Order pickers in our customers' warehouses fill pallets in the aisles and then lose time carrying them to the dock.
We want a driverless pallet stacker that follows the picker, holds the pallet at working height and takes it to the dock alone.

1. Load: 1,200 kg with its centre 600 mm from the fork heel, on EUR pallets (EN 13698-1, 1,200 x 800 x 144 mm) entered from the 800 mm end. Each opening is 227.5 mm wide and 100 mm high, either side of a 145 mm middle block.
2. Lift: fork tops to at least 1,400 mm, the whole loaded lift within 15 s, and 150,000 full-load lifts in its life.
3. Travel: at least 1.8 m/s loaded, a stop from top speed within 2.5 m, and a turn within a 2.0 m radius.
4. Size: at most 950 mm wide, 2,500 mm long and 2,900 mm high at any fork height. At most 1,200 kg without load.
5. Floors: dry indoor concrete, level within 1° where it lifts, with hollows up to 5 mm deep under a wheel.
6. Guidance: by the laser reflectors already on the halls' columns, 2.4 to 2.7 m up.
7. People share the aisles: design to ISO 3691-4. Whatever stands up high must take a push of 400 N at 2 m.
8. Power: 24 V, for an eight-hour shift. It charges itself in pauses, from floor fittings no more than 20 mm high. The battery can be exchanged without a crane.
9. A dead truck can be released and pushed away.
10. Volume: 120 a year. We build industrial trucks in small series, with our own sheet-metal, welding, machining, coating and assembly shops. Outside suppliers do castings, forgings, gears, springs, plastics, rubber, electronics, hydraulics and drives.

**Design reasoning**

**Carry the load between the wheels**

The payload weighs 11.8 kN and its centre lies 600 mm behind the fork heel. A counterbalanced truck would have its front axle about 100 mm ahead of the heel, so the load's moment is 1,200 x 0.7 = 840 kg m. A 1,200 kg truck with its own centre 0.5 m from that axle balances only 600. Legs are therefore needed. Legs outside an 800 mm pallet, each 100 wide with 25 of play, make 1,050 mm, over the width limit. The legs must go into the pallet with the forks.

The load rollers stand in tandems 1,780 mm from the nose datum and the load's centre at 1,636, so the load stays inside the wheelbase. One steered drive wheel sits at 400, between two castors. Turned 90°, it swings the truck about the tandems, and the nose sweeps 1,780 + 19 = 1,799 mm.

**Forks that sit over the legs**

Each fork is an inverted channel, 185 wide and 88 high when lowered, over a leg 140 wide and 76 high. At 380 mm centres it has 25 mm of play to the middle block, 17.5 to the outer one and 12 in height.

Half the load puts 5.9 kN x 0.6 m = 3.5 kN m on each heel. An 8 mm S355 channel alone would see roughly 200 MPa. Two 10 mm bars inside its flanges bring that to about 100. The fork runs through the 12 mm carriage plate to a root 70 mm ahead of the heel and is welded there between two ribs. I estimate 240 MPa at the weld's outer toe, so fatigue governs and the toes are peened.

The legs are pairs of 20 mm bars closed by 8 mm webs. At 4 kN per roller, 8 kN x 815 mm gives about 120 MPa where the leg steps down. Four 85 mm rollers share the load in pairs on rocking plates.

**Lifting 1.5 m under 2.9 m**

A ram acting directly needs a 1,500 mm stroke. Closed, it would reach over 1,600 mm above the floor, and extended over 3,100. A 750 mm ram with a chain over a sheave gives the same 1,500 mm, and the fork tops reach 1,588. A two-stage mast would be lower when closed, but the navigation scanner has to stand at 2.5 m anyway, so a single stage that ends at 2,480 mm is enough.

Payload and carriage, about 1,336 kg, pull 13.1 kN on the chain and 26.2 on the ram. At 160 bar a 50 mm ram gives 1,963 mm² x 16 MPa x 0.95 = 29.8 kN. The pack's 7 L/min moves the forks at 119 mm/s, so the full lift takes 12.6 s. At the relief pressure of 175 bar the ram carries 34 kN. As a free column from its yoke to the sheave's pin (2 x 1,185 mm) it buckles at 113 kN. The leaf chain breaks at 100 kN or more.

The guide rollers are 500 mm apart. The load hangs 645 mm behind the chain, so each roller takes 11.8 x 645 / 500 / 2 = 7.6 kN against a rated 48. With the carriage's share, each upright bends under 3.9 kN m, or about 73 MPa in a 101 x 50 x 11 channel.

**Keeping the drive wheel on the floor**

A rigid drive between rigid castors loses its grip in the first hollow. A sprung arm 350 mm long, pivoted 300 above the floor, would turn the 2.6 kN of peak traction into 2.2 kN of change in wheel load. I let the drive slide on two upright columns instead. Two springs of 20.3 N/mm, squeezed by 110 mm, add 4.5 kN to the drive's weight of just under 1 kN. The wheel carries 5.4 kN at its set height, 4.8 at 15 mm of droop and 5.8 at 10 mm of bump. The droop covers 2 mm of tyre squash, 6 of wear and a 7 mm hollow.

**Traction, braking and steering**

The motor turns at 3,400 rpm through 20.25:1 onto a 230 mm wheel, which makes 2.0 m/s. Rolling at 2% takes 0.44 kN and accelerating 2,232 kg at 0.5 m/s² takes 1.12. Together that is 1.6 kN against a peak of 300 N m / 0.115 m = 2.6. The 16 N m brake gives 2.8 kN at the tyre, just under the grip of 2.9 at full droop. But 6 mm of wear makes it 16 x 20.25 / 0.109 m = 3.0, so the wheel can lock in a hollow. The brake must be weakened or the springs shimmed up before release.

The wheel stands under its steering axis, so turning it at rest takes about 0.6 x 5.8 kN x 70/4 mm = 61 N m. The servo gives 0.64 x 60 x 5 x 0.85 = 163, through a planetary head and a 115:23 gear pair. Braking puts 2.8 kN x 0.33 m = 0.92 kN m on the slewing bearing. That is 1.7 kN on the worst of the eight M8 screws in its outer ring.

**Steelwork and covers for 120 a year**

Chassis, mast and carriage are weldments of laser-cut plate and sawn section: S355 for the legs, uprights and forks, S235 for most of the front chassis. Seats that must line up are reamed or bored after welding. The drive plate carries the gear centres and both guides. It is bolted, never welded, and its seats are cut in one set-up. The columns stand on ball seats, so the welded deck needs no milling.

The front and top covers are vacuum-formed ABS. At this volume moulds for injection are hard to justify. The side covers are flat, so they are routed from 10 mm sheet. Small curved pieces are sintered in PA12 and bonded on.

**Power, leads and hose**

The 24 V, 375 Ah battery stands on six rollers and leaves sideways through the open bay. Its plug is the isolator. Sprung brushes under the floor ride onto 15 mm floor plates, and a contactor keeps them dead until a pilot contact finds the charger. The traction motor's leads are clamped on the chassis and on the motor, with one slack turn between for steering and suspension. The fork sensors' lead runs over the sheave head in an energy chain. Its mast end floats 40 mm, so a leaf chain stretched by up to 2% can't pull it taut. The DN 8 hose bends at 65 mm radius.

**Seeing and stopping**

The navigation scanner stands on an 80 x 3 aluminium pole, its head between 2,506 and 2,572 mm. With 400 N at 2 m the pole sees about 30 MPa at its button slot. A safety scanner looks out of a slot in the skirt, rubber edges guard the flanks, and sprung bumpers with sensors end the forks. Forks first, or lifted over 200 mm, the truck is held to 0.3 m/s.

**Building and servicing**

The drive is assembled on the bench and set into the chassis from the front. The columns follow, then the springs are drawn down by their nuts. The mast is bolted on with eight M16, and the carriage runs in from the top. The front cover goes on last. It hangs on two pins while its two side screws and one clip are out, and behind it lie the drive, the power pack and the electrics.

**Check against the brief**

1. Pallet fit: met, 185 x 88 mm forks in 227.5 x 100 mm openings. 1,200 kg: allowed statically by the sums above, with 240 MPa at most in S355, to be proof-tested.
2. Height: met, 1,588 mm for 1,400. Time: 12.6 s by calculation, to be tested. Life: missed. I estimate 280,000 lifts with peened toes but only 140,000 without, so the target hangs on careful handwork. A badly peened toe could drop the load beside a picker, so before release the fork's heel must be made strong enough to last the 150,000 lifts without peening. Life falls with the cube of the stress, so an unpeened toe may see 235 MPa at the very most, and 186 for twice that life. Bars of 12 mm would take 8% off the stress at the fork's lower edge but only 2% at its top, and leave 2.5 mm beside the legs. Thicker sheet needs wider shoulders, and there are only 4 mm over the legs. The fork's section, its heel welds and its room around the legs therefore have to be worked out together, and the new heel tested for fatigue unpeened. The model still has the heel that depends on peening.
3. Speed: met, 2.0 m/s for 1.8. Stop: 1.6 m plus 0.4 for 0.2 s of reaction, 2.0 m in all, to be tested. Turn: met, 1.80 m of 2.0.
4. Size: met, 856 x 2,255 x 2,572 mm within 950 x 2,500 x 2,900; the raised load guard reaches 2,535. Mass: I budgeted 900 kg, and the pieces add up to about 1,030. That is over my budget but under the limit, to be weighed.
5. Hollows: met, with 7 mm allowed for against 5. Tilt: fully raised and loaded, I estimate that the uphill wheels lift at 5.7° sideways. The suspension has no lock, so a tilt sensor bars lifts over 200 mm beyond 2°. To be tested.
6. Reflector height: met, 2.51 to 2.57 m within 2.4 to 2.7. Near full lift the load guard, and a tall load sooner, hides part of the view to the rear; how many reflectors that leaves has to be worked out hall by hall. Following the picker: not shown, as no sensor in the model tells the picker from others; one must be chosen. With the pallet at working height the truck would follow at only 0.3 m/s, and the buyer has yet to say whether that is enough.
7. Push on the pole: 30 MPa in the pole itself; its foot in the chassis roof is to be tested. The mast takes it: 400 N x 0.86 m is 27 MPa in one upright alone. ISO 3691-4: to be assessed. There is no side or rear scanner, hence the creep speeds.
8. 24 V: met. Shift: 9 kWh used to 80% allows 0.9 kW on average, to be tested with charging in pauses. Floor plates: met, 15 mm of 20. Exchange without a crane: met, given a roller table at the bay's height.
9. Release: two hand screws free the brake. Pushing takes about 200 N empty and 440 N loaded at 2% rolling resistance, to be tested.
10. 120 a year: the processes suit it; not costed.

design.py (build123d, millimetres) builds the pieces and their assembly, and ends with product, the parts list, where each made piece names the folder of its shop programs. Its other words: bodies: what moves as one, the first standing still; joins: how the copies of a body hold; joints: a tree, each at 0 in the pose drawn; stops: copies that meet at the end of a range; couples: gears, screws, belts and cables; rolls: how it runs on the floor; springs: their two ends; cables: drawn only; order: each copy with the way it comes from, and how far; show: about six seconds of the product at work; along: threaded on before the wire is fixed; carries: the load of its use; yearly: how many are made in a year; spec: the ratings, loads, sizes and flows of such a product; drives: what moves each axis; tools: tool points with their payload; unit: two parts of one bought reducer or screw. Part 1 of 5:

FILE: design.py
"""Driverless pallet stacker, 1,200 kg: steered drive wheel, single-stage mast, forks over two support legs.

x runs across the truck, y from the nose to the fork tips, z up from the floor.
"""

import functools
import math

from build123d import *


def sin(degrees):
    return math.sin(math.radians(degrees))


def cos(degrees):
    return math.cos(math.radians(degrees))


def tan(degrees):
    return math.tan(math.radians(degrees))


def circle_of(radius, count, start=0.0, about=(0, 0)):
    return [(about[0] + radius * cos(start + 360 * k / count), about[1] + radius * sin(start + 360 * k / count)) for k in range(count)]


def corners(width, height, about=(0, 0)):
    return [(about[0] + i * width / 2, about[1] + j * height / 2) for i in SIDES for j in SIDES]


def pair(x, y):
    return [(-x, y), (x, y)]


SIDES = (-1, 1)
PITCH = {3: 0.5, 4: 0.7, 5: 0.8, 6: 1.0, 8: 1.25, 10: 1.5, 12: 1.75, 16: 2.0, 18: 1.0, 22: 1.0}
CLEAR = {3: 3.4, 4: 4.5, 5: 5.5, 6: 6.6, 8: 9, 10: 11, 12: 13.5, 16: 17.5}
EDGE_BREAK = 0.3  # on the cut edges that a hand meets; drawn where they are dressed by hand, and left out where they are milled or tumbled

# Covers
HALF, SEAM, WALL, BOND = 400, 330, 3, 0.1
FACE_R, LEAN_R, FACE_Y, FACE_Z = 800, 3000, 160, 560
FLANK_DRAFT, FACET_ANGLE, FACET_LEAN, FACET_Z, CREASE_R = 9, 41, 2, 240, 16
APRON_Z, APRON_SLOPE, APRON_R = 252, 25, 9
SHOULDER = [(404, 1086), (316, 1059), (290, 1051)]
COVER_EDGE = [(94, 214), (114, 241), (160, 241), (290, 274), (320, 236), (352, 234), (404, 286), *SHOULDER[::2]]  # its rise at the flanks lets the cutter in
SHIELD_RISE, SHIELD_DRAFT, SHIELD_LIP = 18, 3, 3
SHIELD_EDGE = [(212, 742), (310, 1052), (332, 1196), (270, 1214), (103, 1217), (85, 1140), (51, 1076)]
LAMP_EDGE = [(152, 762), (200, 762), (295, 1050), (240, 1033), (163, 792)]
STRIP_X, STRIP_Z, STRIP_LEAN, STRIP_LENGTH, STRIP_WIDTH = 226, 908, 16, 222, 20
LAMP_BOARD, LAMP_DEPTH, LAMP_SCREWS, BOARD_T, BOARD_HOLE = (248, 26), 13, pair(117, 0), 1.6, 3.2
DOME_R, DOME_Y, DOME_Z, TAIL, RIM_Z, RIM_SLOPE, TAIL_LEAN = 2100, 640, 1248, 842, 1128, 6, 9
TOP_SCREW_X, TOP_SCREW_Y = 350, (380, 760)
TOP_HOLE, TOP_SLEEVE, TOP_WASHER, TOP_SEAT = 16, (6.4, 9, 3.5), (6.4, 25, 1.5), WALL + 0.15  # the cover floats 3.5 each way and slides under its washers as it warms
KNUCKLE_X, KNUCKLE_Z, KNUCKLE = 165, 733, (44, 12, 9)
POD_ROWS = [(1085, 43, 182, 575, 10), (1115, 63, 189, 575, 12), (1146, 78, 196, 575, 15), (1178, 87, 203, 574, 19),
            (1210, 92, 214, 571, 25), (1238, 84, 240, 564, 36), (1254, 62, 284, 552, 46)]  # z, half width, front, back, corner
POD_BACK, DISPLAY, DISPLAY_Z, DISPLAY_WAY = 280, (50, 62, 8), 1146, 14
COLLAR_LAND = 1  # the collar's rim ends upright on the dome, as a feather edge doesn't sinter
SIDE_EDGE = [(339, 1127), (792, 1175), (748, 1084), (476, 990), (470, 970), (545, 996), (462, 356), (432, 322), (339, 280)]
GILL = [(436, 922), (474, 942), (466, 858), (418, 822)]
GILL_STEP, GILL_WIDTH, SIDE_BEVEL = (-18, -122), 8, 2.5
SIDE_SCREWS = [(358, 330), (358, 640), (358, 1070), (700, 1125)]
LOCK_Y, LOCK_Z, LOCK_HOLE, SLEEVE_D, COVER_WASHER = 306, 912, 30, 9, (6.4, 14, 1.5)
LOCK_BOSS_H, REST_PIN, REST_HOLE, REST_NOTCH = 48, (6, 16), 5.98, 1.5
REST_AT = (4, REST_NOTCH - (LOCK_BOSS_H + REST_PIN[0]) / 2)
CLIP_Z = 223

# Chassis
STEEL, SIDE_T, SILL = 390, 8, 35
INSIDE = STEEL - SIDE_T
SIDE_FRONT = SEAM + 2
NOSE_Y, NOSE_R, NOSE_ARC, NOSE_CORNER, NOSE_TAPER = 19, 596, 26, 72, 12
SKIRT_T, SKIRT_TOP, SLOT_Z = 5, 240, (85, 135)
RIM_D, RIM_WALL, RIM_HEIGHT, RIM_END = 38, 3, 50, 925
EDGE_RAIL, EDGE_SCREW_Z, EDGE_LEAD, LEAD_HOLE = (3, 82), 76, (572, RIM_HEIGHT), 10  # along each flank the rim is a rubber safety edge
EDGE_SCREWS, EDGE_NOSE_SCREWS = [(y, EDGE_SCREW_Z) for y in (380, 630, 880)], 30
BULKHEAD_Y, BULKHEAD_T = 585, 8
BAY_FRONT, BAY_BACK, BAY_FLOOR, BAY_TOP, FLOOR_T = BULKHEAD_Y + BULKHEAD_T, 814, 110, 978, 10
BACK_Y, BACK_TOP = 830, 1150
FRONT_LIGHTENING, REAR_LIGHTENING = (215, 340, 300, 630, 30), (-250, 250, 1080, 1125, 20)  # windows behind the tank and the upper mast tie: x, z and corner
DECK_Z, DECK_T, ROOF_Z, ROOF_T = 140, 12, 1100, 8
DECK_TOP = DECK_Z + DECK_T
WHEEL_GUARD_Y = 210
BRACKET_T, BRACKET_R, TAIL_T, TAIL_R, COVER_BRACKET = 4, 5, 6, 8, (30, 48, 78)
BED_X, BED_ROLLER, BED_AXLE, BED_FLATS, BED_SCREW = (-345, -290, -90, 90, 290, 345), (36, 150), (12, 200), 8, 90  # the battery rolls out sideways with about 60 N
BED_Z = BAY_FLOOR - FLOOR_T - BED_FLATS / 2
BATTERY, BATTERY_Y, BATTERY_Z, BATTERY_EYE = (766, 212, 748), 704, BED_Z + BED_ROLLER[0] / 2, (60, 42, 25)
BATTERY_TOP = BATTERY_Z + BATTERY[2]
BED_SCREWS = [(x, BATTERY_Y + side * BED_SCREW) for x in BED_X for side in SIDES]
RETAINER_T, RETAINER_SCREWS = 8, [(836, 185), (836, 405)]
BUFFER, BUFFERS = (20, 8), [(792, z) for _, z in RETAINER_SCREWS]  # squeezed by 1 at each end, they take up 2 more or less in the tray's length
CLAMP, CLAMP_RISE, CLAMP_FLOAT = (44, 62, 15), 36, 4
CLAMPS = pair(280, BATTERY_TOP + CLAMP_RISE)

# Legs and forks: they enter the 227.5 x 100 openings of an EN 13698-1 pallet
FORK_X, FORK_W, FORK_T, FORK_R, FORK_TOP, FORK_LOW = 190, 185, 8, 26, 88, 22  # the shoulders are as tight as S355 of this thickness folds
HEEL, FORK_END, TIP_LENGTH, TIP_T, TIP_TAPER, TIP_HEAD = 1036, 1920, 268, 5, 9, 36
FORK_ROOT, BAR_T, BAR_TAPER, BAR_TIP = 966, 10, (1150, 1500), 12
RIB_FRONT, RIB_KNEE = FORK_ROOT - 8, 130  # the heel ribs hold the whole root, with a land for the weld across its end
BAR_TOP = FORK_TOP - FORK_R
TIP_STROKE, TIP_BUMPER_T, TIP_GUIDE = 40, 12, (TIP_LENGTH - 130, TIP_LENGTH - 44)  # head and bumper slide into the fork's tip
TIP_SCREWS, TIP_SINK = [(0, TIP_GUIDE[0] + 16), (0, TIP_GUIDE[1] - 16)], 11.2
LEG_GAP, LEG_T, LEG_LOW, LEG_TOP, LEG_ROOT, LEG_END = 100, 20, 20, 76, BAY_FLOOR - FLOOR_T, 1915
WEB_T, WEB_Y, LEG_STEP = 8, (BAY_FRONT, 1668), FORK_ROOT - 1  # the webs run unbroken from the front bulkhead: a rated pallet ranges 77 MPa along their seams and 28 at their ends
TRUNKING = (7, 7, FORK_END - FORK_ROOT - 10)
BOGIE_Y, BOGIE_SPAN, ROLLER_D, ROLLER_W, PIVOT_D = 1780, 58, 85, 70, 25
ROCKER_X, ROCKER_T, ROCKER_TAIL, ROCKER_SWING, BUSH_D = 38, 10, 127, 4, 28
BEARING_6204, BEARING_6209 = (20, 28.6, 47, 14), (45, 57.6, 85, 19)  # each 6209 bears 13.0 kN at the rated load and 16.3 at the relief pressure, against C0 = 21.6
BEARING_FIT, AXLE_PLAY, AXLE_PIN, ROLLER_FLOAT, ROCKER_EYE = 0.01, 0.03, (4, 45), 1, 48

# Mast
MAST_X, MAST_FOOT, MAST_TOP, HEAVY_T = 262, 120, 2480, 20
TRACK, CHANNEL_T = 79, 11  # the bare track leaves a 77.7 combined bearing 1.3 of play; its flanges are as thick as its web
CHANNEL, TOP_TIE = (TRACK + 2 * CHANNEL_T, 50, CHANNEL_T), (80, 12)
MAST_FRONT = BACK_Y + HEAVY_T
MAST_Y, WEB_X = MAST_FRONT + CHANNEL[0] / 2, MAST_X - CHANNEL_T
FOOT_BACK, FOOT_NOTCH, FOOT_TONGUE = FORK_ROOT - 5, RIB_FRONT - 8, 974
TIE_Z, TIE_BOLTS = (190, 1070), corners(600, 80)
MAST_BOLTS = [(x, z + rise) for z in TIE_Z for x, rise in TIE_BOLTS]
LIFT, RAM_Y, RAM_D, BARREL_D, BARREL_TOP, RAM_TOP = 1500, 936, 50, 65, 1425, 1436
YOKE_Z, YOKE_BACK, EAR_X, PORT_Z = 1100, 925, 54, 160
CHAIN_H, CHAIN_PITCH, CHAIN_W, CHAIN_PLATE = 15, 15.875, 32.7, 2.5  # leaf chain LH1066 to ISO 4347; its width is over the pins
SHEAVE_Z, SHEAVE_D, SHEAVE_W, SHEAVE_GROOVE, SHEAVE_SHOULDER, ANCHOR_HOLE = 1545, 95, 44, 36, 6, 16.5  # ISO 4347 asks for a groove of 34.4 or more
CHAIN_R = (SHEAVE_D + CHAIN_H) / 2
HEAD_GAP, HEAD_T, HEAD_R, HEAD_TOP, HEAD_BLOCK, RAM_SPIGOT = 60, 10, 78, 86, (90, 50, 30), (24, 10)
HEAD_PLAY, HEAD_PIN, GUARD_W, GUARD_SCREWS = 1, 25, 40, pair((HEAD_GAP + HEAD_T) / 2, 0)
GUIDE_R, CARRIER, CARRIER_WHEEL_T = 70, (58, 14, 20), 6
CARRIER_ENDS, END_LINK_Z, END_LINK_H, END_LINK_SCREWS = (300, SHEAVE_Z - 20), (235, 725), 30, pair(37, 0)
TAKE_UP, SLIDE_SPAN, SHOULDER_SCREW = 40, 20, (5, 4.4, 9)  # the leaf chain may stretch and wear by 2%, 37 mm, before the energy chain is taut
SLIDE_SCREWS = [(x, -drop) for x, _ in END_LINK_SCREWS for drop in (0, SLIDE_SPAN)]
LOW_SWITCH, SWITCH_POST = (944, MAST_FOOT + 200), (168, 32, 8)  # it sees the carriage's cheek for the first 200 mm of lift
GUIDE_Z, GUIDE_D, STUD_D, CHEEK_X = (190, 690), 77.7, 35, 188
SIDE_PLAY = 0.8  # from each side roller to its web: the widths of mast and carriage stray by 1.5 in all at worst
STUD_WASHER, LOCK_WASHER, PIN_WASHER = (17, 50, 10), (17, 25.4, 3.4), (8.4, 32, 3)
WIDE_WASHER = (8.7, 16.6, 2.5)
STOP_Z, STOP_SCREWS = GUIDE_Z[1] + LIFT + GUIDE_D / 2, [(0, 20), (0, 55)]
CARRIAGE_X, CARRIAGE_T, CARRIAGE_TOP, GUARD_TOP, GUARD_BAR = 360, 12, 740, 1035, (50, 12)
CARRIAGE_Y = HEEL - CARRIAGE_T
CHAIN_LUG_Z, WIRE_X, WIRE_Y, WIRE_ARM_Z = 200, -130, 930, 400
WIRE_SCREWS, JUNCTION, RIB_WAY = pair(36, -25), (148, 520), (1005, 150)
PALLET_SENSOR = (0, 65)  # it faces the pallet's middle block, which spans z = 22 to 100 on the floor and 10 to 88 on the forks

# Drive unit
STEER_Y, WHEEL_D, WHEEL_W = 400, 230, 70
AXLE_Z = WHEEL_D / 2
CASE_Z, CASE_TOP, MOTOR_Z, MOTOR_TOP, BRAKE_TOP, ENCODER_TOP = 240, 300, 306, 580, 628, 660
LAY_X, FIRST_STAGE, BEVEL_STAGE = 70, 54 / 16, 6
MODULE, RING_TEETH, PINION_TEETH, GEAR_W, PINION_W, BACKLASH = 2.5, 115, 23, 20, 22, 0.15
PINION_ANGLE = 135
PINION_AT = circle_of(MODULE * (RING_TEETH + PINION_TEETH) / 2, 1, PINION_ANGLE, (0, STEER_Y))[0]
SLEW_BORE, SLEW_RACE, SLEW_D, SLEW_H, SLEW_STEP, PILOT = 200, 244, 296, 27, 6, 3  # each ring is centred in a recess, PILOT deep
SLEW_Z, SLEW_TOP = CASE_TOP + GEAR_W - PILOT, SLEW_H + SLEW_STEP
PLATE_Z, PLATE_T, PLATE_HOLE = SLEW_Z + SLEW_TOP - PILOT, 15, 240
PLATE_TOP, SERVO_TOP, SERVO_SEAT = PLATE_Z + PLATE_T, 625, 44
SERVO_RATIO, SERVO_ROTOR, SERVO_SPINDLE, SERVO_GAP = 60, (36, 505, 555), (11, 400.2, 585), 0.5  # diameter, foot and top; 0.64 N m asks 6.3 kPa of the air gap
RING_SCREWS, SLEW_SCREWS, MOTOR_SCREWS = circle_of(111, 8), circle_of(136, 8, 22.5), circle_of(89, 4, 22.5)
BRAKE_SCREWS, ENCODER_SCREWS, WHEEL_SCREWS = circle_of(48, 3, 90), pair(32, 0), circle_of(40, 5)
SERVO_SCREWS, RELEASE_SCREWS, RELEASE_DEPTH = circle_of(45, 4), circle_of(42, 2, 60), 30
TERMINAL_ANGLE, TERMINAL_R, MOTOR_POSTS, POST_H, CABLE_LUG = 337.5, 88, [(x, 0) for x in (32, 0, -32)], 6, (17, 34, 3, 12.5)  # the lugs stand upright, 15 apart
TERMINAL_BOARD = Plane((*circle_of(TERMINAL_R, 1, TERMINAL_ANGLE)[0], MOTOR_TOP - 15), x_dir=(-sin(TERMINAL_ANGLE), cos(TERMINAL_ANGLE), 0), z_dir=(cos(TERMINAL_ANGLE), sin(TERMINAL_ANGLE), 0))
SERVO_HOLES = circle_of(SERVO_SCREWS[0][0], 4, PINION_ANGLE, PINION_AT)
STEER_RANGE, STEER_STOP, STOP_RADIUS, LUG_W, LUG_TOP = 95, (30, 92), 165, 20, 280
STOP_ANGLE = STEER_RANGE + math.degrees(math.asin((STEER_STOP[0] + LUG_W) / 2 / STOP_RADIUS))
STEER_STOPS = pair(STOP_RADIUS * sin(STOP_ANGLE), STEER_Y - STOP_RADIUS * cos(STOP_ANGLE))
CENTRE_SWITCH_Y = STEER_Y - 162
TOOTH_SENSOR_Y, TOOTH_GAP = STEER_Y + 162, 1
TOOTH_SENSOR_SCREWS = pair(16, TOOTH_SENSOR_Y)
JIG_D, JIG_HOLES = 10, circle_of(170, 4, PINION_ANGLE, (0, STEER_Y))[1:]
COLUMNS, COLUMN_D, COLUMN_PLAY, GUIDE_TUBE, COLUMN_BUSH = pair(210, STEER_Y), 40, 0.2, (54, 6), (44, 30)
TUBE_FLANGE, FLANGE_PAD, FLANGE_SCREWS, BUSH_INSET, BALL_SEAT_H = (90, 12), 1, circle_of(36, 4, 45), (10, 1), 8.5
DROOP, BUMP = 15, 10  # the droop takes 2 of tyre squash, 6 of wear and a hollow of 7
SPRING_WIRE, SPRING_D, SPRING_COILS, SPRING_FITTED, SPRING_FREE = 9, 78, 10, 140, 250  # 20.3 N/mm; with the drive's weight, 5.4 kN on the wheel, 4.8 at full droop and 5.8 at full bump
SHIM_T, STAY_WASHER, STUD_DEPTH = 3, (17, 30, 3), 28
SPRING_TOP, SPRING_CAP = PLATE_TOP + SHIM_T + SPRING_FITTED, (80, 10)
STAY_W, STAY_T, STAY_SCREWS = 60, 6, [(STEER_Y + side * 16, SPRING_TOP + 55) for side in SIDES]
TUBE_LENGTH, COLUMN_LENGTH = SPRING_TOP - DECK_TOP - DROOP - BUMP, SPRING_TOP - DECK_TOP - BALL_SEAT_H
FLANGE_TOP = PLATE_Z + FLANGE_PAD - DECK_TOP - DROOP
CASTOR_AT, CASTOR_D, CASTOR_TRAIL, CASTOR_SCREWS = pair(290, 490), 100, 35, corners(80, 60)

# Pole; its button holes are 22.3 to IEC 60947-5-1
POLE_Y, POLE_D, POLE_WALL, POLE_TOP, POLE_SCREW_Z, SPIGOT_TOP = 500, 80, 3, 2336, 1283, 1305
POLE_FOOT, SPIGOT_BORE, CABLE_HOLE = ROOF_Z + ROOF_T, 60, 24
CAP_H, CAP_SCREW_Z, CAP_SCREWS = 22, POLE_TOP - 12, circle_of(28, 3)
LEVEL_D, LEVEL_T, LEVEL_Z, LEVEL_SCREWS = 210, 6, (POLE_TOP + CAP_H, 2408), circle_of(88, 3, 270)
LASER_SCREWS, LASER_H, ANTENNA = circle_of(52, 3, 90), 158, (-42, 45)
BUTTON_Z, BUTTON_PITCH, BUTTON_FACE, FASCIA, FASCIA_SLOT, FASCIA_SCREW = 1470, 50, 43, (46, 276), (33, 236), 127
PILOT_LAMP, PILOT_LAMP_D = (9, -BUTTON_PITCH / 2), 6

# Electrics: centre, size, terminal studs and sockets of each unit
PANEL_T, PANEL_X, PANEL_Z = 8, (-339, 192), (678, 1090)
PANEL_Y = BULKHEAD_Y - PANEL_T
PANEL_SCREWS = [(x, z) for x in (PANEL_X[0] + 12, PANEL_X[1] - 12) for z in (858, PANEL_Z[1] - 12)]
SAFETY_SOCKETS = ("tilt", "left edge", "right edge", "ring", "bus", "stop", "forks", "pendant", "speed", "scanner", "left stop", "right stop",
                  "brake", "angle", "height", "supply", "dock", "mirror 1", "mirror 2", "mirror 3", "coil 1", "coil 2", "coil 3", "centre")
UNITS = {
    "Traction controller": ([(-215, 765)], (212, 155, 70), {"+": (-60, 50), "-": (-60, 5), "U": (-10, -55), "V": (25, -55), "W": (60, -55)}, {"signal": (55, 20), "key": (55, 55)}),
    "Steering controller": ([(-35, 765)], (125, 155, 50), {"+": (-25, 50), "-": (-25, 5)}, {"motor": (-20, -50), "signal": (25, 20), "key": (25, 55)}),
    "Pump controller": ([(105, 765)], (130, 155, 60), {"+": (-25, 50), "-": (-25, 5), "M+": (25, -25), "M-": (25, -55)}, {"signal": (25, 20), "key": (25, 55)}),
    "Main fuse": ([(-265, 905)], (100, 70, 35), {"in": (-20, 15), "out": (20, 15), "charge": (-20, -15)}, {"control": (18, -15)}),
    "Branch fuse": ([(130, 905)], (95, 70, 35), {"in": (0, 15), "steering": (-17, -15), "pump": (17, -15)}, {}),
    "Contactor": ([(-160, 900), (-60, 900), (35, 900)], (80, 70, 75), {"in": (-14, 15), "out": (14, 15)}, {"coil": (-12, -20), "mirror": (12, -20)}),
    "Converter": ([(270, 968)], (95, 70, 40), {}, {"in": (0, -18), "out": (0, 18)}),
    "Computer": ([(-222, 1012)], (195, 115, 50), {}, {"supply": (-55, -35), "bus": (0, -35), "radio": (-55, 35), "laser": (0, 35), "display": (55, 35)}),
    "Safety controller": ([(-54, 1004)], (134, 130, 70), {}, {name: (25 * (k % 4 - 1.5), 20 * (2.5 - k // 4)) for k, name in enumerate(SAFETY_SOCKETS)}),
    "Radio": ([(270, 1045)], (110, 70, 35), {}, {"data": (-20, 0), "aerial": (20, 0)}),
    "Sounder": ([(-310, 560)], (100, 72, 55), {}, {"in": (0, 22)}),
    "Junction box": ([JUNCTION], (70, 80, 22), {}, {}),
    "Tilt sensor": ([(-315, 465)], (70, 50, 25), {}, {"out": (0, 0)}),
}
UNIT_BASE = {"Radio": BULKHEAD_Y, "Sounder": BULKHEAD_Y, "Converter": BULKHEAD_Y, "Junction box": CARRIAGE_Y, "Tilt sensor": BULKHEAD_Y}
EAR_T, STUD_H = 4, 10
MAIN_BOARD, MAIN_BOARD_AT, MAIN_BOARD_SCREWS, SPACER_H = (140, 100), (85, 1010), corners(128, 88), 10
BOARD_PLUGS = {"computer": (-48, -36), "safety": (-24, -36), "left lamp": (0, -36), "right lamp": (24, -36), "supply": (48, -36), "sounder": (-40, 38), "control": (0, 38)}
PLUG_MOUTHS = {"computer": 9, "safety": 12}  # these sockets have a cell for each pin, and their leads end so far above the board
PACK_X, PACK_Y, PACK_Z, PACK_SCREWS, TANK = 295, 505, 710, corners(140, 50), (140, 280)  # 3.3 L below the filler; the ram takes 1.5
PLUG_X, PLUG_Y, PLUG_Z, PLUG_BODY, PLUG_SCREWS = -265, 650, 950, (33, 70), [(35, -46), (35, 46)]
HOSE_D, HOSE_R = 14, 65  # hose to ISO 11237 R17, DN 8, 210 bar, between swept elbow fittings
WAYS = {"battery": (-358, 1035), "hose": (358, 1005), "signal": (358, 1047), "charge": (-50, 68)}  # hose and signals cross the bay above all that leaves with the battery
REAR_WAYS = {name: (x, WAYS["signal"][1]) for name, x in (("hose", 120), ("forks", 70), ("height", WIRE_X))}
ROOF_WAY, DECK_WAYS, GROMMET_D = (0, 390), pair(160, 545), 30
SCANNER_BACK, SCANNER_SCREWS, SCANNER_FEET = 141, corners(70, 28, (0, 202)), pair(30, 182)
CHARGE_SCREWS = [(0, BATTERY_Y + side * 75) for side in SIDES]
BRUSHES, BRUSH_Z, BRUSH_TRAVEL, BRUSH_BAR = [(-98, 24), (-62, 8), (98, 24)], 10, 14, (42, 50)  # x and width of minus, pilot and plus
STOP_BOXES, STOP_BOX, STOP_BOX_SCREWS = pair(357, 1092), (40, 70, 36), [(0, side * 42) for side in SIDES]
PENDANT, PENDANT_AT, HOLDER_SCREWS = (170, 60, 30), (205, 931), [(10, 55), (110, 55)]
POWER_D, SIGNAL_D = 10, 5
LOOP_Z, LOOP_CLAMP, HANGER_Y = 897, (64, 26, 16), STEER_Y + 12
LOOP_POWER, LOOP_SIGNAL = [(x, STEER_Y - 6) for x in (-12, 0, 12)], [(x, STEER_Y + 6) for x in (12, 4, -4, -12)]
LOOP_SCREWS, HANGER_SCREWS = pair(25, LOOP_Z), pair(20, HANGER_Y + 24)
MOTOR_PAD, PAD_SCREWS, GRIP_Z, LOOP_R = 84, pair(18, MOTOR_TOP - 15), 715, 95  # a second clamp turns with the motor; a slack loop lies between the two
GRIP_SHIFT = STEER_Y - MOTOR_PAD - HANGER_Y + LOOP_CLAMP[1]


# Features

def both(half):
    """A symmetric outline from its right half."""
    return [*half, *((-x, y) for x, y in reversed(half))]


def outline(points, radius=0.0, grow=0.0):
    area = sum(a[0] * b[1] - b[0] * a[1] for a, b in zip(points, [*points[1:], points[0]]))
    with BuildSketch(mode=Mode.PRIVATE) as sketch:
        Polygon(*(points if area > 0 else points[::-1]), align=None)
        if radius:
            fillet(sketch.vertices(), radius)
        if grow:
            offset(amount=grow)
    return sketch.sketch


def across(y):
    """The plane of a plate that stands across the truck and grows toward the nose."""
    return Plane.XZ.offset(-y)


def along(x):
    return Plane.YZ.offset(x)


def level(z):
    return Plane.XY.offset(z)


def holes(d, points):
    with Locations(*points):
        Circle(d / 2, mode=Mode.SUBTRACT)


def panel(x0, x1, y0, y1, radius=0.0, mode=Mode.ADD):
    with Locations(((x0 + x1) / 2, (y0 + y1) / 2)):
        if radius:
            RectangleRounded(x1 - x0, y1 - y0, radius, mode=mode)
        else:
            Rectangle(x1 - x0, y1 - y0, mode=mode)


def block(x0, x1, y0, y1, z0, z1, mode=Mode.ADD):
    with Locations(((x0 + x1) / 2, (y0 + y1) / 2, (z0 + z1) / 2)):
        Box(abs(x1 - x0), abs(y1 - y0), abs(z1 - z0), mode=mode)


def boss(d, start, end, points=((0, 0),), on=Plane.XY, mode=Mode.ADD):
    with Locations(*(on.location * Pos(x, y, (start + end) / 2) for x, y in points)):
        Cylinder(d / 2, abs(end - start), mode=mode)


def bore(d, start, end, points=((0, 0),), on=Plane.XY):
    boss(d, start, end, points, on, Mode.SUBTRACT)


def tapped(d, start, end, points=((0, 0),), on=Plane.XY):
    """Blind threads, drilled three pitches deeper."""
    bore(d, start, end, points, on)
    bore(round(d - PITCH[d], 1), start, end + math.copysign(3 * PITCH[d], end - start), points, on)


def turned(*profile, on=Plane.XY, mode=Mode.ADD):
    """Revolves (diameter, height) points about the plane's normal."""
    revolve(on.location * (Plane.XZ * outline([(d / 2, z) for d, z in profile])), Axis(on.origin, on.z_dir), mode=mode)


def hexagon(flats, start, end, mode=Mode.ADD):
    extrude(level(start) * outline(circle_of(flats / 2 / cos(30), 6)), end - start, mode=mode)


def folded(points, t, radius):
    """The section of a sheet whose outer face runs anticlockwise through the points, with this outer radius."""
    ways = [(Vector(b) - Vector(a)).normalized() for a, b in zip(points, points[1:])]
    inward = [Vector(-w.Y, w.X) for w in (ways[0], *ways, ways[-1])]
    inner = [Vector(p) + (a + b) * (t / (1 + a.dot(b))) for p, a, b in zip(points, inward, inward[1:])]
    with BuildSketch(mode=Mode.PRIVATE) as sketch:
        with BuildLine():
            FilletPolyline(*points, radius=radius)
            FilletPolyline(*inner, radius=radius - t)
            Line(points[0], inner[0])
            Line(points[-1], inner[-1])
        make_face()
    return sketch.sketch


# The skin: the bodies from which the covers are cut

def nose_points(out, half=STEEL):
    """The right half of the nose in plan, so far outside the skirt: the ends of its arc, its flat and its corner, and its side at the seam."""
    turn = 90 - NOSE_TAPER
    arc = Vector(NOSE_R * sin(NOSE_ARC), NOSE_Y + NOSE_R * (1 - cos(NOSE_ARC)))
    corner = Vector(sin(turn) - sin(NOSE_ARC), cos(NOSE_ARC) - cos(turn)) * NOSE_CORNER
    short = half - (arc + corner).X - (SIDE_FRONT - (arc + corner).Y) * tan(NOSE_TAPER)
    flat = Vector(cos(NOSE_ARC), sin(NOSE_ARC)) * (short / (cos(NOSE_ARC) - sin(NOSE_ARC) * tan(NOSE_TAPER)))
    front, side = Vector(sin(NOSE_ARC), -cos(NOSE_ARC)) * out, Vector(sin(turn), -cos(turn)) * out
    return arc + front, arc + flat + front, arc + flat + corner + side, Vector(half, SIDE_FRONT) + side


SIDE_WAY = Vector(sin(NOSE_TAPER), cos(NOSE_TAPER))


def nose_plan(out, half=STEEL, past=0.0):
    arc, flat, corner, end = nose_points(out, half)
    end += SIDE_WAY * past
    with BuildSketch(mode=Mode.PRIVATE) as sketch:
        with BuildLine():
            Line(arc, flat)
            TangentArc(flat, corner, tangent=flat - arc)
            Line(corner, end)
            mirror(about=Plane.YZ)
            ThreePointArc((-arc.X, arc.Y), (0, NOSE_Y - out), arc)
            Line((-end.X, end.Y), end)
        make_face()
    return sketch.sketch


@functools.cache
def face_body(rise):
    """The front's double curve, so far outside the front cover."""
    with BuildPart() as part:
        with BuildSketch(Plane(origin=(0, FACE_Y + LEAN_R, FACE_Z)).rotated((12, 0, 0))):
            with BuildLine():
                arc = CenterArc((0, FACE_R - LEAN_R), FACE_R + rise, 232, 76)
                Polyline(arc @ 0, *pair(450, FACE_R - LEAN_R), arc @ 1)
            make_face()
        revolve(axis=Axis((0, FACE_Y + LEAN_R, FACE_Z), (-1, 0, 0)), revolution_arc=32)
    return part.part.transform_geometry(Matrix())


def on_face(x, z, rise, lean=90):
    """The plane that touches the front at x and z; its x leans so far from upright."""
    ring = LEAN_R - FACE_R + math.sqrt((FACE_R + rise) ** 2 - x ** 2)
    out, centre = Vector(0, -math.sqrt(ring ** 2 - (z - FACE_Z) ** 2), z - FACE_Z) / ring, Vector(x, FACE_Y + LEAN_R, FACE_Z)
    normal = (Vector(x, 0, 0) + out * (ring - LEAN_R + FACE_R)).normalized()
    return Plane(centre + out * ring, x_dir=normal.cross(Vector(cos(lean), 0, -sin(lean))), z_dir=normal)


@functools.cache
def front_body(inset):
    back, low, high = SEAM + 10, 190, 1240
    with BuildPart() as apron:
        extrude(level(low - 10) * nose_plan(WALL - inset, HALF - 2, 20), 300, dir=(0, 0, 1))
        block(-500, 500, back, 500, 0, 600, Mode.SUBTRACT)
        with Locations((0, NOSE_Y + NOSE_R, APRON_Z - inset / cos(APRON_SLOPE) - 200 * tan(APRON_SLOPE))):
            Cone(NOSE_R + 204, NOSE_R - 396, 600 * tan(APRON_SLOPE), align=(Align.CENTER, Align.CENTER, Align.MIN), mode=Mode.INTERSECT)
        fillet([e for e in apron.faces().filter_by(GeomType.CONE)[0].edges() if e.center().Y < SEAM], APRON_R - inset)
    with BuildPart() as part:
        block(-420, 420, 100, 420, low, high)
        for side in SIDES:
            facet = Plane((side * HALF, SEAM, FACET_Z), z_dir=(side * cos(FACET_ANGLE), -sin(FACET_ANGLE), -tan(FACET_LEAN)))
            split(bisect_by=facet.offset(-inset), keep=Keep.BOTTOM)
        add(face_body(-inset), mode=Mode.INTERSECT)
        fillet([e for e in part.edges() if e.bounding_box().size.Z > 100 and abs(e.center().X) < HALF], 2 * CREASE_R - inset)
        flanks = [(HALF - inset / cos(FLANK_DRAFT) + (y - SEAM) * tan(FLANK_DRAFT), y) for y in (100, 420)]
        extrude(level(low) * outline(both(flanks)), high - low, mode=Mode.INTERSECT)
        sides = [f for f in part.faces().filter_by(GeomType.PLANE) if abs(f.normal_at().X) > 0.9]
        fillet([e for f in sides for e in f.edges() if e.bounding_box().size.Z > 1 and e.center().Y < 400], CREASE_R - inset)
        add(apron.part)
        fillet(part.faces().filter_by(GeomType.CONE)[0].edges().filter_by_position(Axis.Z, APRON_Z + 38, 400), CREASE_R + inset)
        add(shield_body(inset))
        fillet([edge for face in part.faces() for wire in face.inner_wires() for edge in wire.edges()], 6 + inset)
    return part.part


def shield_body(inset):
    """The raised panel that carries the lamps."""
    with BuildPart() as part:
        extrude(across(SEAM) * outline(both(SHIELD_EDGE), 20, SHIELD_LIP - inset), 200, taper=SHIELD_DRAFT)
        add(face_body(SHIELD_RISE - inset), mode=Mode.INTERSECT)
        fillet(part.faces().sort_by(SortBy.AREA)[-2:].sort_by(Axis.Y)[0].edges(), APRON_R - inset)
    return part.part


TOP_RIM = Plane(origin=(0, SIDE_FRONT, RIM_Z)).rotated((RIM_SLOPE, 0, 0))


def tail_y(z, inset):
    return TAIL - (z - BACK_TOP) * tan(TAIL_LEAN) - inset / cos(TAIL_LEAN)


@functools.cache
def top_body(inset):
    with BuildPart() as part:
        heights = (1020, 1270)
        extrude(along(-500) * outline([*((tail_y(z, inset), z) for z in heights), *((100, z) for z in heights[::-1])]), 1000)
        extrude(across(900) * outline(both([(HALF - 2 - inset - (z - BACK_TOP) * tan(3), z) for z in heights])), 900, mode=Mode.INTERSECT)
        add(face_body(-WALL - 1 - inset), mode=Mode.INTERSECT)
        fillet([e for e in part.edges() if e.bounding_box().size.Z > 200], 42 - inset)
        with Locations((0, DOME_Y, DOME_Z - DOME_R)):
            Sphere(DOME_R - inset, rotation=(90, 0, 0), mode=Mode.INTERSECT)
        fillet(part.faces().filter_by(GeomType.SPHERE)[0].edges(), 30 - inset)
    return part.part


# Covers

STRIP_SEATS = [on_face(side * STRIP_X, STRIP_Z, SHIELD_RISE - 1, side * STRIP_LEAN) for side in SIDES]
DOME_CENTRE = Vector(0, DOME_Y, DOME_Z - DOME_R)
TOP_WAYS = [Vector(side * TOP_SCREW_X, y - DOME_Y, math.sqrt(DOME_R ** 2 - TOP_SCREW_X ** 2 - (y - DOME_Y) ** 2)) for side in SIDES for y in TOP_SCREW_Y]
TOP_SEATS = [Plane(DOME_CENTRE + way, z_dir=way) for way in TOP_WAYS]
POD_LEAN = (POD_ROWS[2][2] - POD_ROWS[0][2]) / (POD_ROWS[2][0] - POD_ROWS[0][0])
DISPLAY_SEAT = Plane((0, POD_ROWS[0][2] + (DISPLAY_Z - POD_ROWS[0][0]) * POD_LEAN, DISPLAY_Z), x_dir=(1, 0, 0), z_dir=(0, -1, POD_LEAN)).offset(-16)
POD_SEAT, DISPLAY_RECESS = DISPLAY_SEAT.rotated((-10, 0, 0)), both([(28, -42), (48, 0), (52, 42)])


def front_cover_trim():
    with BuildSketch(mode=Mode.PRIVATE) as sketch:
        add(outline(both(COVER_EDGE), 11))
        add(outline(both(SHIELD_EDGE), 20, SHIELD_LIP + 2))
        fillet([v for v in sketch.vertices() if abs(v.Y - SHOULDER[1][1]) < 1], 11)
    return sketch.sketch


def make_front_cover():
    with BuildPart() as part:
        add(front_body(0))
        add(front_body(WALL), mode=Mode.SUBTRACT)
        extrude(across(SEAM) * front_cover_trim(), SEAM, mode=Mode.INTERSECT)
        bore(LOCK_HOLE, -HALF, HALF, [(LOCK_Y, LOCK_Z)], Plane.YZ)
        bore(CLEAR[6], 0, -30, [(0, CLIP_Z)], Plane.XZ)
        extrude(across(SEAM) * lamp_window(), SEAM, mode=Mode.SUBTRACT)
    return part.part


def lamp_window(grow=0.0):
    return outline(both(LAMP_EDGE[1:]), 4.5, grow)


@functools.cache
def window_insert(sunk):
    """What fills the shield's window, with a flange that is bonded behind it."""
    back = SHIELD_RISE - WALL - BOND
    with BuildPart() as flange:
        extrude(across(SEAM) * lamp_window(3.5), SEAM)
        add(face_body(back), mode=Mode.INTERSECT)
    with BuildPart() as part:
        extrude(across(SEAM - 5) * lamp_window(-0.4), SEAM)
        add(face_body(SHIELD_RISE - sunk), mode=Mode.INTERSECT)
        add(flange.part)
        add(face_body(back - 3.5), mode=Mode.SUBTRACT)
    return part.part


def grille_end(shift):
    low, high = Vector(LAMP_EDGE[0]), Vector(LAMP_EDGE[-1])
    return [(p.X + shift, p.Y) for p in (low * 1.5 - high * 0.5, high * 1.5 - low * 0.5)]


@functools.cache
def make_right_lamp():
    with BuildPart() as bezel:
        add(window_insert(1))
        extrude(across(SEAM) * outline([*grille_end(-6), (160, 1100), (350, 1100), (350, 740)]), SEAM, mode=Mode.INTERSECT)
    with BuildPart() as part:
        add(STRIP_SEATS[1].location.inverse() * bezel.part)
        with BuildSketch(level(-LAMP_DEPTH)):
            RectangleRounded(*LAMP_BOARD, 4)
        extrude(amount=LAMP_DEPTH - 4.5)
        with BuildSketch(level(-5)):
            SlotOverall(STRIP_LENGTH + 0.6, STRIP_WIDTH + 0.6)
        extrude(amount=10, mode=Mode.SUBTRACT)
        with BuildSketch():
            SlotOverall(STRIP_LENGTH - 4, STRIP_WIDTH - 4)
        extrude(amount=-20, mode=Mode.SUBTRACT)
        bore(2.3, -LAMP_DEPTH, 9 - LAMP_DEPTH, LAMP_SCREWS)
    return part.part


def make_left_lamp():
    with BuildPart() as part:
        mirror(make_right_lamp(), about=Plane.XZ)
    return part.part


def make_diffuser():
    with BuildPart() as part:
        with BuildSketch():
            SlotOverall(STRIP_LENGTH, STRIP_WIDTH)
        extrude(amount=4)
    return part.part


def make_knuckle():
    """One of two under the shield's lower edge. The shield is formed with the cover and doesn't swing on them"""
    width, height, rise = KNUCKLE
    with BuildPart() as part:
        with BuildSketch():
            RectangleRounded(width, height, 4)
        extrude(amount=rise)
        fillet(part.faces().sort_by(Axis.Z)[-1].edges(), 3)
    return part.part


def make_grille():
    middle, pitch = (LAMP_EDGE[0][1] + LAMP_EDGE[-1][1]) / 2, 10
    with BuildPart() as part:
        add(window_insert(2))
        extrude(across(SEAM) * outline(both(grille_end(-6.5))), SEAM, mode=Mode.INTERSECT)
        bore(6, 0, SEAM, [((k - (28 + row) / 2) * pitch, middle + row * 8.5) for row in (-1, 0, 1) for k in range(29 + row)], across(SEAM))
    return part.part


POLE_HOLE, POLE_HOLE_D = TOP_RIM.to_local_coords(Vector(0, POLE_Y, DOME_Z - 7)), POLE_D + 3


def make_top_cover():
    """Built on its rim, which slopes in the truck."""
    flat = TOP_RIM.location.inverse()
    with BuildPart() as part:
        add(flat * top_body(0))
        add(flat * top_body(WALL), mode=Mode.SUBTRACT)
        split(bisect_by=Plane.XY)
        bore(POLE_HOLE_D, 0, 150, [(0, POLE_HOLE.Y)])
        bore(DISPLAY_WAY, 0, -20, on=Plane(flat * DISPLAY_SEAT.location))
        for seat in TOP_SEATS:
            bore(TOP_HOLE, 1, -8, on=Plane(flat * seat.location))
    return part.part


@functools.cache
def make_right_corner():
    """The top cover's hanging corner is a bonded piece, as the router can't trim a stepped rim"""
    with BuildPart() as tongue:
        add(top_body(WALL + BOND))
        split(bisect_by=TOP_RIM.offset(16), keep=Keep.BOTTOM)
    with BuildPart() as part:
        add(top_body(0))
        split(bisect_by=TOP_RIM.offset(-BOND), keep=Keep.BOTTOM)
        add(tongue.part)
        edge = [(x, z + 2.5) for x, z in SHOULDER[::2]]
        extrude(across(SEAM) * outline([*edge, *((x, 1200) for x, _ in edge[::-1])]), SEAM, mode=Mode.INTERSECT)
        add(top_body(WALL + 2.5), mode=Mode.SUBTRACT)
    return part.part


def make_left_corner():
    with BuildPart() as part:
        mirror(make_right_corner(), about=Plane.YZ)
    return part.part


def pod_body(rows, inset):
    with BuildPart() as part:
        for z, half, front, back, radius in rows:
            with BuildSketch(level(z - inset)):
                panel(inset - half, half - inset, front + inset, back - inset, radius - inset)
        loft()
    return part.part


@functools.cache
def spine():
    """The ridge that runs over the top cover from the display to the pole."""
    with BuildPart() as hollow:
        add(pod_body(POD_ROWS, 3.5))
        split(bisect_by=level(POD_ROWS[0][0] + 4))
        extrude(DISPLAY_SEAT.offset(-3) * outline(DISPLAY_RECESS, 10, 5), 40, mode=Mode.SUBTRACT)
    with BuildPart() as part:
        add(pod_body(POD_ROWS, 0))
        add(hollow.part, mode=Mode.SUBTRACT)
        add(top_body(-BOND), mode=Mode.SUBTRACT)
    return part.part


def make_pole_collar():
    with BuildPart() as part:
        add(spine())
        split(bisect_by=across(POD_BACK + 2 * BOND), keep=Keep.BOTTOM)
        add(Pos(0, 0, COLLAR_LAND) * top_body(-BOND), mode=Mode.SUBTRACT)
        extrude(part.faces().filter_by(GeomType.SPHERE)[0], COLLAR_LAND, dir=(0, 0, -1))
        bore(POLE_D + 0.8, 1200, 1300, [(0, POLE_Y)])
    return part.part


def make_pod():
    with BuildPart() as pod:
        add(spine())
        split(bisect_by=across(POD_BACK))
        extrude(DISPLAY_SEAT.offset(DISPLAY[2]) * outline(DISPLAY_RECESS, 10), 12, taper=-25, mode=Mode.SUBTRACT)
        with BuildSketch(DISPLAY_SEAT):
            RectangleRounded(DISPLAY[0] + 0.6, DISPLAY[1] + 0.6, 4)
        extrude(amount=DISPLAY[2] + 1, mode=Mode.SUBTRACT)
        bore(DISPLAY_WAY, 1, -20, on=DISPLAY_SEAT)
    with BuildPart() as part:
        add(POD_SEAT.location.inverse() * pod.part)
    return part.part


def side_cover_trim():
    return outline(SIDE_EDGE, 6)


def gill_lines():
    return [[(y + k * GILL_STEP[0], z + k * GILL_STEP[1]) for y, z in GILL] for k in range(2)]


@functools.cache
def make_right_side_cover():
    with BuildPart() as part:
        extrude(side_cover_trim(), HALF - STEEL)
        chamfer(part.faces().sort_by(Axis.Z)[-1].edges(), SIDE_BEVEL)
        with BuildSketch():
            for line in gill_lines():
                for a, b in zip(line, line[1:]):
                    SlotCenterPoint((Vector(a) + Vector(b)) / 2, b, GILL_WIDTH)
        extrude(amount=HALF - STEEL, mode=Mode.SUBTRACT)
        bore(6, 0, 7.5, SIDE_SCREWS)
    return part.part


def make_left_side_cover():
    with BuildPart() as part:
        mirror(make_right_side_cover(), about=Plane.YZ)
    return part.part


def make_lock_boss():
    """Its dish shows in the cover's flank, and its notch hangs the cover on a pin while the screws are out."""
    def flank(y):
        return HALF - INSIDE - (WALL + BOND) / cos(FLANK_DRAFT) + (LOCK_Y + y - SEAM) * tan(FLANK_DRAFT)

    front, back, seat = -11, 19, COVER_WASHER[1] + 1
    with BuildPart() as part:
        extrude(across(LOCK_BOSS_H / 2) * outline([(front, 0), (back, 0), (back, flank(back)), (front, flank(front))]), LOCK_BOSS_H)
        chamfer(part.edges().filter_by(Axis.Z).group_by(Axis.X)[-1], 6)
        boss(LOCK_HOLE - 0.6, 0, 20)
        split(bisect_by=Plane((0, 0, flank(0) + WALL), z_dir=(-sin(FLANK_DRAFT), 0, cos(FLANK_DRAFT))), keep=Keep.BOTTOM)
        bore(SLEEVE_D + 0.4, 0, WALL)
        turned((0, WALL), (seat, WALL), (seat, 8), (LOCK_HOLE - 4, 11), (LOCK_HOLE - 4, 20), (0, 20), mode=Mode.SUBTRACT)
        bore(REST_PIN[0], 0, 20, [(REST_AT[0], side * REST_AT[1]) for side in SIDES])
    return part.part


def make_cover_clip():
    with BuildPart() as part:
        with BuildSketch():
            RectangleRounded(60, 16, 3)
            holes(CLEAR[5], [(0, 0)])
        extrude(amount=2)
    return part.part


# Chassis weldment

def unit_screws(name):
    centres, (width, height, _), _, _ = UNITS[name]
    return [p for x, z in centres for p in (corners(width - 14, height - 20, (x, z)) if height > 110 else [(x - width / 2 + 7, z), (x + width / 2 - 7, z)])]


def shifted(points, x, y):
    return [(x + u, y + v) for u, v in points]


def make_side_plate():
    top = [(y, RIM_Z - 3 + (y - SIDE_FRONT) * tan(RIM_SLOPE)) for y in (BACK_Y + 5, SIDE_FRONT)]
    with BuildPart() as part:
        with BuildSketch():
            add(outline([(SIDE_FRONT, SILL), (RIM_END, SILL), (RIM_END, 80), (848, 130), (848, 460), (BACK_Y + 5, 500), *top]))
            panel(BAY_FRONT, BAY_BACK, BAY_FLOOR, BAY_TOP, 4, Mode.SUBTRACT)
            panel(390, 485, 690, 950, 20, Mode.SUBTRACT)
            holes(CLEAR[5], SIDE_SCREWS)
            holes(8, RETAINER_SCREWS + STAY_SCREWS)
            holes(5, EDGE_SCREWS)
            holes(LEAD_HOLE, [EDGE_LEAD])
        extrude(amount=SIDE_T)
    return part.part


def make_front_bulkhead():
    with BuildPart() as part:
        with BuildSketch():
            panel(-INSIDE, INSIDE, SILL, POLE_FOOT + 10)
            panel(-200, 170, 190, 650, 40, Mode.SUBTRACT)
            panel(-180, 150, 870, 1060, 40, Mode.SUBTRACT)
            panel(*FRONT_LIGHTENING, Mode.SUBTRACT)
            holes(GROMMET_D, WAYS.values())
            holes(8, PANEL_SCREWS + CLAMPS + shifted(PACK_SCREWS, PACK_X, PACK_Z))
            holes(6, shifted(PLUG_SCREWS, PLUG_X, PLUG_Z))
            holes(4, unit_screws("Radio") + unit_screws("Sounder") + unit_screws("Converter") + unit_screws("Tilt sensor") + shifted(HOLDER_SCREWS, *PENDANT_AT))
        extrude(amount=BULKHEAD_T)
    return part.part


def make_rear_bulkhead():
    with BuildPart() as part:
        with BuildSketch():
            panel(-INSIDE, INSIDE, LEG_ROOT, BACK_TOP)
            panel(-300, 300, 280, BAY_TOP, 40, Mode.SUBTRACT)
            panel(*REAR_LIGHTENING, Mode.SUBTRACT)
            holes(GROMMET_D, REAR_WAYS.values())
            holes(16, MAST_BOLTS)
            holes(LEAD_HOLE, STOP_BOXES)
            holes(4, [p for at in STOP_BOXES for p in shifted(STOP_BOX_SCREWS, *at)])
        extrude(amount=BACK_Y - BAY_BACK)
    return part.part


def make_battery_floor():
    with BuildPart() as part:
        with BuildSketch():
            panel(-INSIDE, INSIDE, BAY_FRONT, BAY_BACK)
            holes(8, CHARGE_SCREWS)
            with Locations(*((x, BATTERY_Y) for x in BED_X)):
                RectangleRounded(BED_ROLLER[0] + 4, BED_ROLLER[1] + 8, 3, mode=Mode.SUBTRACT)
            holes(5, BED_SCREWS)
        extrude(amount=FLOOR_T)
    return part.part


def make_castor_deck():
    with BuildPart() as part:
        with BuildSketch():
            add(nose_plan(-SKIRT_T))
            panel(-INSIDE, INSIDE, SEAM, BULKHEAD_Y)
            panel(-INSIDE, INSIDE, 0, BULKHEAD_Y, mode=Mode.INTERSECT)
            panel(-57, 57, 0, SCANNER_BACK + 3, 6, Mode.SUBTRACT)
            holes(320, [(0, STEER_Y)])
            holes(GROMMET_D, DECK_WAYS)
            holes(CLEAR[16] + 1, COLUMNS)
            holes(8, SCANNER_FEET + [p for at in CASTOR_AT for p in shifted(CASTOR_SCREWS, *at)])
        extrude(amount=DECK_T)
    return part.part

def make_roof():
    with BuildPart() as part:
        with BuildSketch():
            panel(-INSIDE, INSIDE, SEAM + 12, BULKHEAD_Y)
            holes(70.4, [(0, POLE_Y)])
            holes(GROMMET_D, [ROOF_WAY])
            holes(6, HANGER_SCREWS)
        extrude(amount=ROOF_T)
    return part.part


def skirt_seats():
    """Where the safety edges are screwed to the skirt."""
    point = nose_points(0)[2] + SIDE_WAY * EDGE_NOSE_SCREWS
    return [Plane((side * point.X, point.Y, EDGE_SCREW_Z), z_dir=(side * SIDE_WAY.Y, -SIDE_WAY.X, 0)) for side in SIDES]


def skirt_blank():
    arc, flat, corner, end = nose_points(0)
    slot_end, normal = arc + (flat - arc) * 0.6, Vector(sin(NOSE_ARC), -cos(NOSE_ARC))
    length = (end - corner).length - SKIRT_T * tan(NOSE_TAPER)
    with BuildPart() as part:
        with BuildSketch(level(SILL)):
            add(nose_plan(0, past=-10))
            add(nose_plan(-SKIRT_T, past=5), mode=Mode.SUBTRACT)
        extrude(amount=SKIRT_TOP - SILL)
        with BuildSketch(Plane(corner, x_dir=SIDE_WAY, z_dir=(SIDE_WAY.Y, -SIDE_WAY.X, 0))):
            Polygon((8, SKIRT_TOP), (8, SILL), (length, SILL), (length, 290), (14, 254), align=None)
        wing = extrude(amount=-SKIRT_T, mode=Mode.PRIVATE)
        add(wing)
        mirror(wing, about=Plane.YZ)
        reach = [slot_end + normal * 120, slot_end - normal * 20]
        extrude(level(SLOT_Z[0]) * outline(both([(p.X, p.Y) for p in reach])), SLOT_Z[1] - SLOT_Z[0], mode=Mode.SUBTRACT)
        bore(5, 0, -30, [(0, CLIP_Z)], Plane.XZ)
        for seat in skirt_seats():
            bore(5, 0, -SKIRT_T, on=seat)
    return part.part


def make_skirt():
    """Its top, its lower edge and the scanner's slot are dressed; its ends are welded to the side plates."""
    with BuildPart() as part:
        add(skirt_blank())
        edges = part.edges().filter_by_position(Axis.Y, 0, SEAM - SKIRT_T)
        chamfer([edge for low, high in ((0, SILL), SLOT_Z, (SKIRT_TOP, FACE_Z)) for edge in edges.filter_by_position(Axis.Z, low - 1, high + 1)], EDGE_BREAK)
    return part.part


def make_wheel_guard():
    """It shuts the scanner's slot off from the wheels."""
    with BuildPart() as part:
        block(-355, 355, SILL, DECK_Z, 0, BRACKET_T)
    return part.part


def make_nose_plate():
    """It closes the skirt's top where the front cover's edge rises."""
    with BuildPart() as part:
        with BuildSketch():
            add(nose_plan(-SKIRT_T))
            panel(60, STEEL, 0, WHEEL_GUARD_Y, mode=Mode.INTERSECT)
        extrude(amount=BRACKET_T)
    return part.part


RIM_OUT, RIM_WAY = RIM_D / 2 + 0.2, Vector(cos(NOSE_ARC), sin(NOSE_ARC))
RIM_TIP = nose_points(RIM_OUT)[1] - RIM_WAY * 6


def rim_path():
    """The steel tube guards the scanner, and ends where the scanner's view does."""
    arc = nose_points(RIM_OUT)[0]
    with BuildLine(mode=Mode.PRIVATE) as path:
        Line(arc, RIM_TIP)
        mirror(about=Plane.YZ)
        ThreePointArc((-arc.X, arc.Y), (0, NOSE_Y - RIM_OUT), arc)
    return path.wire()


def make_floor_rim():
    with BuildPart() as part:
        with BuildSketch(Plane(RIM_TIP, z_dir=RIM_WAY)):
            Circle(RIM_D / 2)
            Circle(RIM_D / 2 - RIM_WALL, mode=Mode.SUBTRACT)
        sweep(path=rim_path())
    return part.part


def make_leg_bar():
    with BuildPart() as part:
        with BuildSketch():
            add(outline([(BAY_FRONT, LEG_LOW), (LEG_END - 40, LEG_LOW), (LEG_END, LEG_LOW + 12), (LEG_END, LEG_TOP), (LEG_STEP, LEG_TOP), (LEG_STEP - 25, LEG_ROOT), (BAY_FRONT, LEG_ROOT)]))
            holes(PIVOT_D, [(BOGIE_Y, ROLLER_D / 2)])
        extrude(amount=LEG_T)
        bore(6, -LEG_TOP, -ROLLER_D / 2, [(BOGIE_Y, LEG_T / 2)], Plane.XZ)
    return part.part


def make_leg_web():
    with BuildPart() as part:
        block(-LEG_GAP / 2, LEG_GAP / 2, *WEB_Y, 0, WEB_T)
    return part.part


def make_leg_nose():
    with BuildPart() as part:
        block(-LEG_GAP / 2, LEG_GAP / 2, LEG_LOW + 14, LEG_TOP, 0, WEB_T)
    return part.part


def make_lock_lug():
    with BuildPart() as part:
        with BuildSketch():
            panel(-12, 66, -38, 18, 5)
            holes(REST_HOLE, [REST_AT])
            holes(6, [(0, 0)])
        extrude(amount=ROOF_T)
    return part.part


def make_cover_bracket():
    """It laps a side plate and carries the top cover's shoulder; its origin lies on the plate, level with the screw's head."""
    (width, reach, drop), lean = COVER_BRACKET, math.degrees(math.asin(TOP_SCREW_X / DOME_R))
    corner = (TOP_SCREW_X - INSIDE) * tan(lean) - TOP_SEAT / cos(lean)
    with BuildPart() as part:
        extrude(Plane.XZ * folded([(0, corner - drop), (0, corner), (-reach, corner + reach * tan(lean))], TAIL_T, TAIL_R + TAIL_T), width / 2, both=True)
        bore(6, 0, -12, on=Plane((TOP_SCREW_X - INSIDE, 0, 0), z_dir=(sin(lean), 0, cos(lean))))
    return part.part


SPIGOT_D = POLE_D - 2 * POLE_WALL - 0.4
SPIGOT_H = SPIGOT_TOP - ROOF_Z


def make_pole_spigot():
    with BuildPart() as part:
        turned((SPIGOT_BORE, 0), (69, 0), (70, 0.5), (70, ROOF_T), (SPIGOT_D, ROOF_T), (SPIGOT_D, SPIGOT_H - 1), (SPIGOT_D - 2, SPIGOT_H), (SPIGOT_BORE, SPIGOT_H))
        bore(6, -POLE_D, POLE_D, [(0, POLE_SCREW_Z - ROOF_Z)], Plane.XZ)
    return part.part


def make_retainer():
    with BuildPart() as part:
        with BuildSketch():
            panel(772, 848, 150, 440, 8)
            holes(CLEAR[8], RETAINER_SCREWS)
        extrude(amount=RETAINER_T)
    return part.part


def make_battery_clamp():
    """It is pushed down onto the tray's rim and tightened from the bay's open side."""
    width, height, t = CLAMP
    with BuildPart() as part:
        with BuildSketch():
            panel(-width / 2, width / 2, -CLAMP_RISE, height - CLAMP_RISE, 3)
            SlotCenterToCenter(2 * CLAMP_FLOAT, CLEAR[10], 90, mode=Mode.SUBTRACT)
        extrude(amount=t)
    return part.part


def make_scanner_bracket():
    foot = DECK_Z + DECK_T
    with BuildPart() as part:
        extrude(Plane.YZ * folded([(SCANNER_BACK, 228), (SCANNER_BACK, foot), (200, foot)], BRACKET_T, BRACKET_R + BRACKET_T), 48, both=True)
        bore(CLEAR[5], 0, -BRACKET_T, SCANNER_SCREWS, across(SCANNER_BACK))
        bore(CLEAR[8], foot, foot + BRACKET_T, SCANNER_FEET)
    return part.part


def make_cable_hanger():
    with BuildPart() as part:
        section = folded([(HANGER_Y + 36, ROOF_Z), (HANGER_Y, ROOF_Z), (HANGER_Y, LOOP_Z - 10)], BRACKET_T, BRACKET_R + BRACKET_T)
        extrude(Plane.YZ * section, LOOP_CLAMP[0] / 2, both=True)
        bore(4, 0, -BRACKET_T, LOOP_SCREWS, across(HANGER_Y))
        bore(CLEAR[6], ROOF_Z - BRACKET_T, ROOF_Z, HANGER_SCREWS)
    return part.part


def make_cable_strap():
    with BuildPart() as part:
        with BuildSketch():
            panel(-LOOP_CLAMP[0] / 2, LOOP_CLAMP[0] / 2, MOTOR_TOP - 28, GRIP_Z + 10, 4)
            holes(CLEAR[6], PAD_SCREWS)
            holes(4, shifted(LOOP_SCREWS, 0, GRIP_Z - LOOP_Z))
        extrude(amount=BRACKET_T)
    return part.part


# Load roller tandems

def make_rocker():
    """Its tail swings between the leg's webs, which are its stops."""
    low, high = (round((z - ROLLER_D / 2 - way * ROCKER_TAIL * sin(ROCKER_SWING)) / cos(ROCKER_SWING), 1) for way, z in zip(SIDES, (LEG_LOW + WEB_T, LEG_TOP - WEB_T)))
    with BuildPart() as part:
        with BuildSketch():
            SlotCenterToCenter(2 * BOGIE_SPAN, ROCKER_EYE)
            panel(-ROCKER_TAIL, -BOGIE_SPAN, low, high)
            holes(BUSH_D, [(0, 0)])
            holes(BEARING_6204[0], pair(BOGIE_SPAN, 0))
        extrude(amount=ROCKER_T)
        bore(AXLE_PIN[0], -ROCKER_EYE, ROCKER_EYE, pair(BOGIE_SPAN, ROCKER_T / 2), Plane.XZ)
    return part.part


def pin(d, length):
    """A chamfered pin from z = 0 up."""
    with BuildPart() as part:
        turned((0, 0), (d - 1.2, 0), (d, 1), (d, length - 1), (d - 1.2, length), (0, length))
    return part.part


def make_roller_axle():
    """It slides through rockers and bearings; with its two spring pins driven out, the roller comes off by hand."""
    length = 2 * (ROCKER_X + ROCKER_T)
    with BuildPart() as part:
        add(pin(BEARING_6204[0] - AXLE_PLAY, length))
        bore(AXLE_PIN[0], -ROCKER_EYE, ROCKER_EYE, [(0, ROCKER_T / 2), (0, length - ROCKER_T / 2)], Plane.XZ)
    return part.part


def make_tandem_pin():
    return pin(PIVOT_D - 0.04, LEG_GAP + 2 * LEG_T)


# Mast

def make_upright():
    width, height, wall = CHANNEL
    with BuildPart() as part:
        with BuildSketch():
            panel(-width / 2, width / 2, 0, height)
            panel(wall - width / 2, width / 2 - wall, wall, height, mode=Mode.SUBTRACT)
        extrude(amount=MAST_TOP - MAST_FOOT)
        bore(CLEAR[10], 0, -wall, shifted(STOP_SCREWS, 0, STOP_Z - MAST_FOOT), Plane.XZ)
    return part.part


def make_mast_foot():
    """The cylinder stands on its tongue; the inner heel ribs and the fork tips' leads pass through its notches."""
    with BuildPart() as part:
        with BuildSketch():
            add(outline(both([(MAST_X + 12, BACK_Y), (MAST_X + 12, FOOT_BACK), (135, FOOT_BACK), (120, FOOT_NOTCH), (80, FOOT_NOTCH), (45, FOOT_TONGUE)]), 4))
            holes(30.5, [(0, RAM_Y)])
            holes(6, shifted(WIRE_SCREWS, WIRE_X, WIRE_Y))
        extrude(amount=HEAVY_T)
    return part.part


def make_mast_tie():
    with BuildPart() as part:
        with BuildSketch():
            RectangleRounded(660, 140, 10)
            holes(CLEAR[16], TIE_BOLTS)
            panel(-170, 170, -45, 0, 15, Mode.SUBTRACT)
        extrude(amount=HEAVY_T)
        tapped(4, 0, 9, shifted(SLIDE_SCREWS, 0, END_LINK_Z[0] - TIE_Z[0]))
    return part.part


def flat_bar(width, thickness, length):
    with BuildPart() as part:
        Box(width, thickness, length, align=(Align.CENTER, Align.CENTER, Align.MIN))
    return part.part


def make_top_tie():
    return flat_bar(*TOP_TIE, 2 * (MAST_X - CHANNEL[1]))
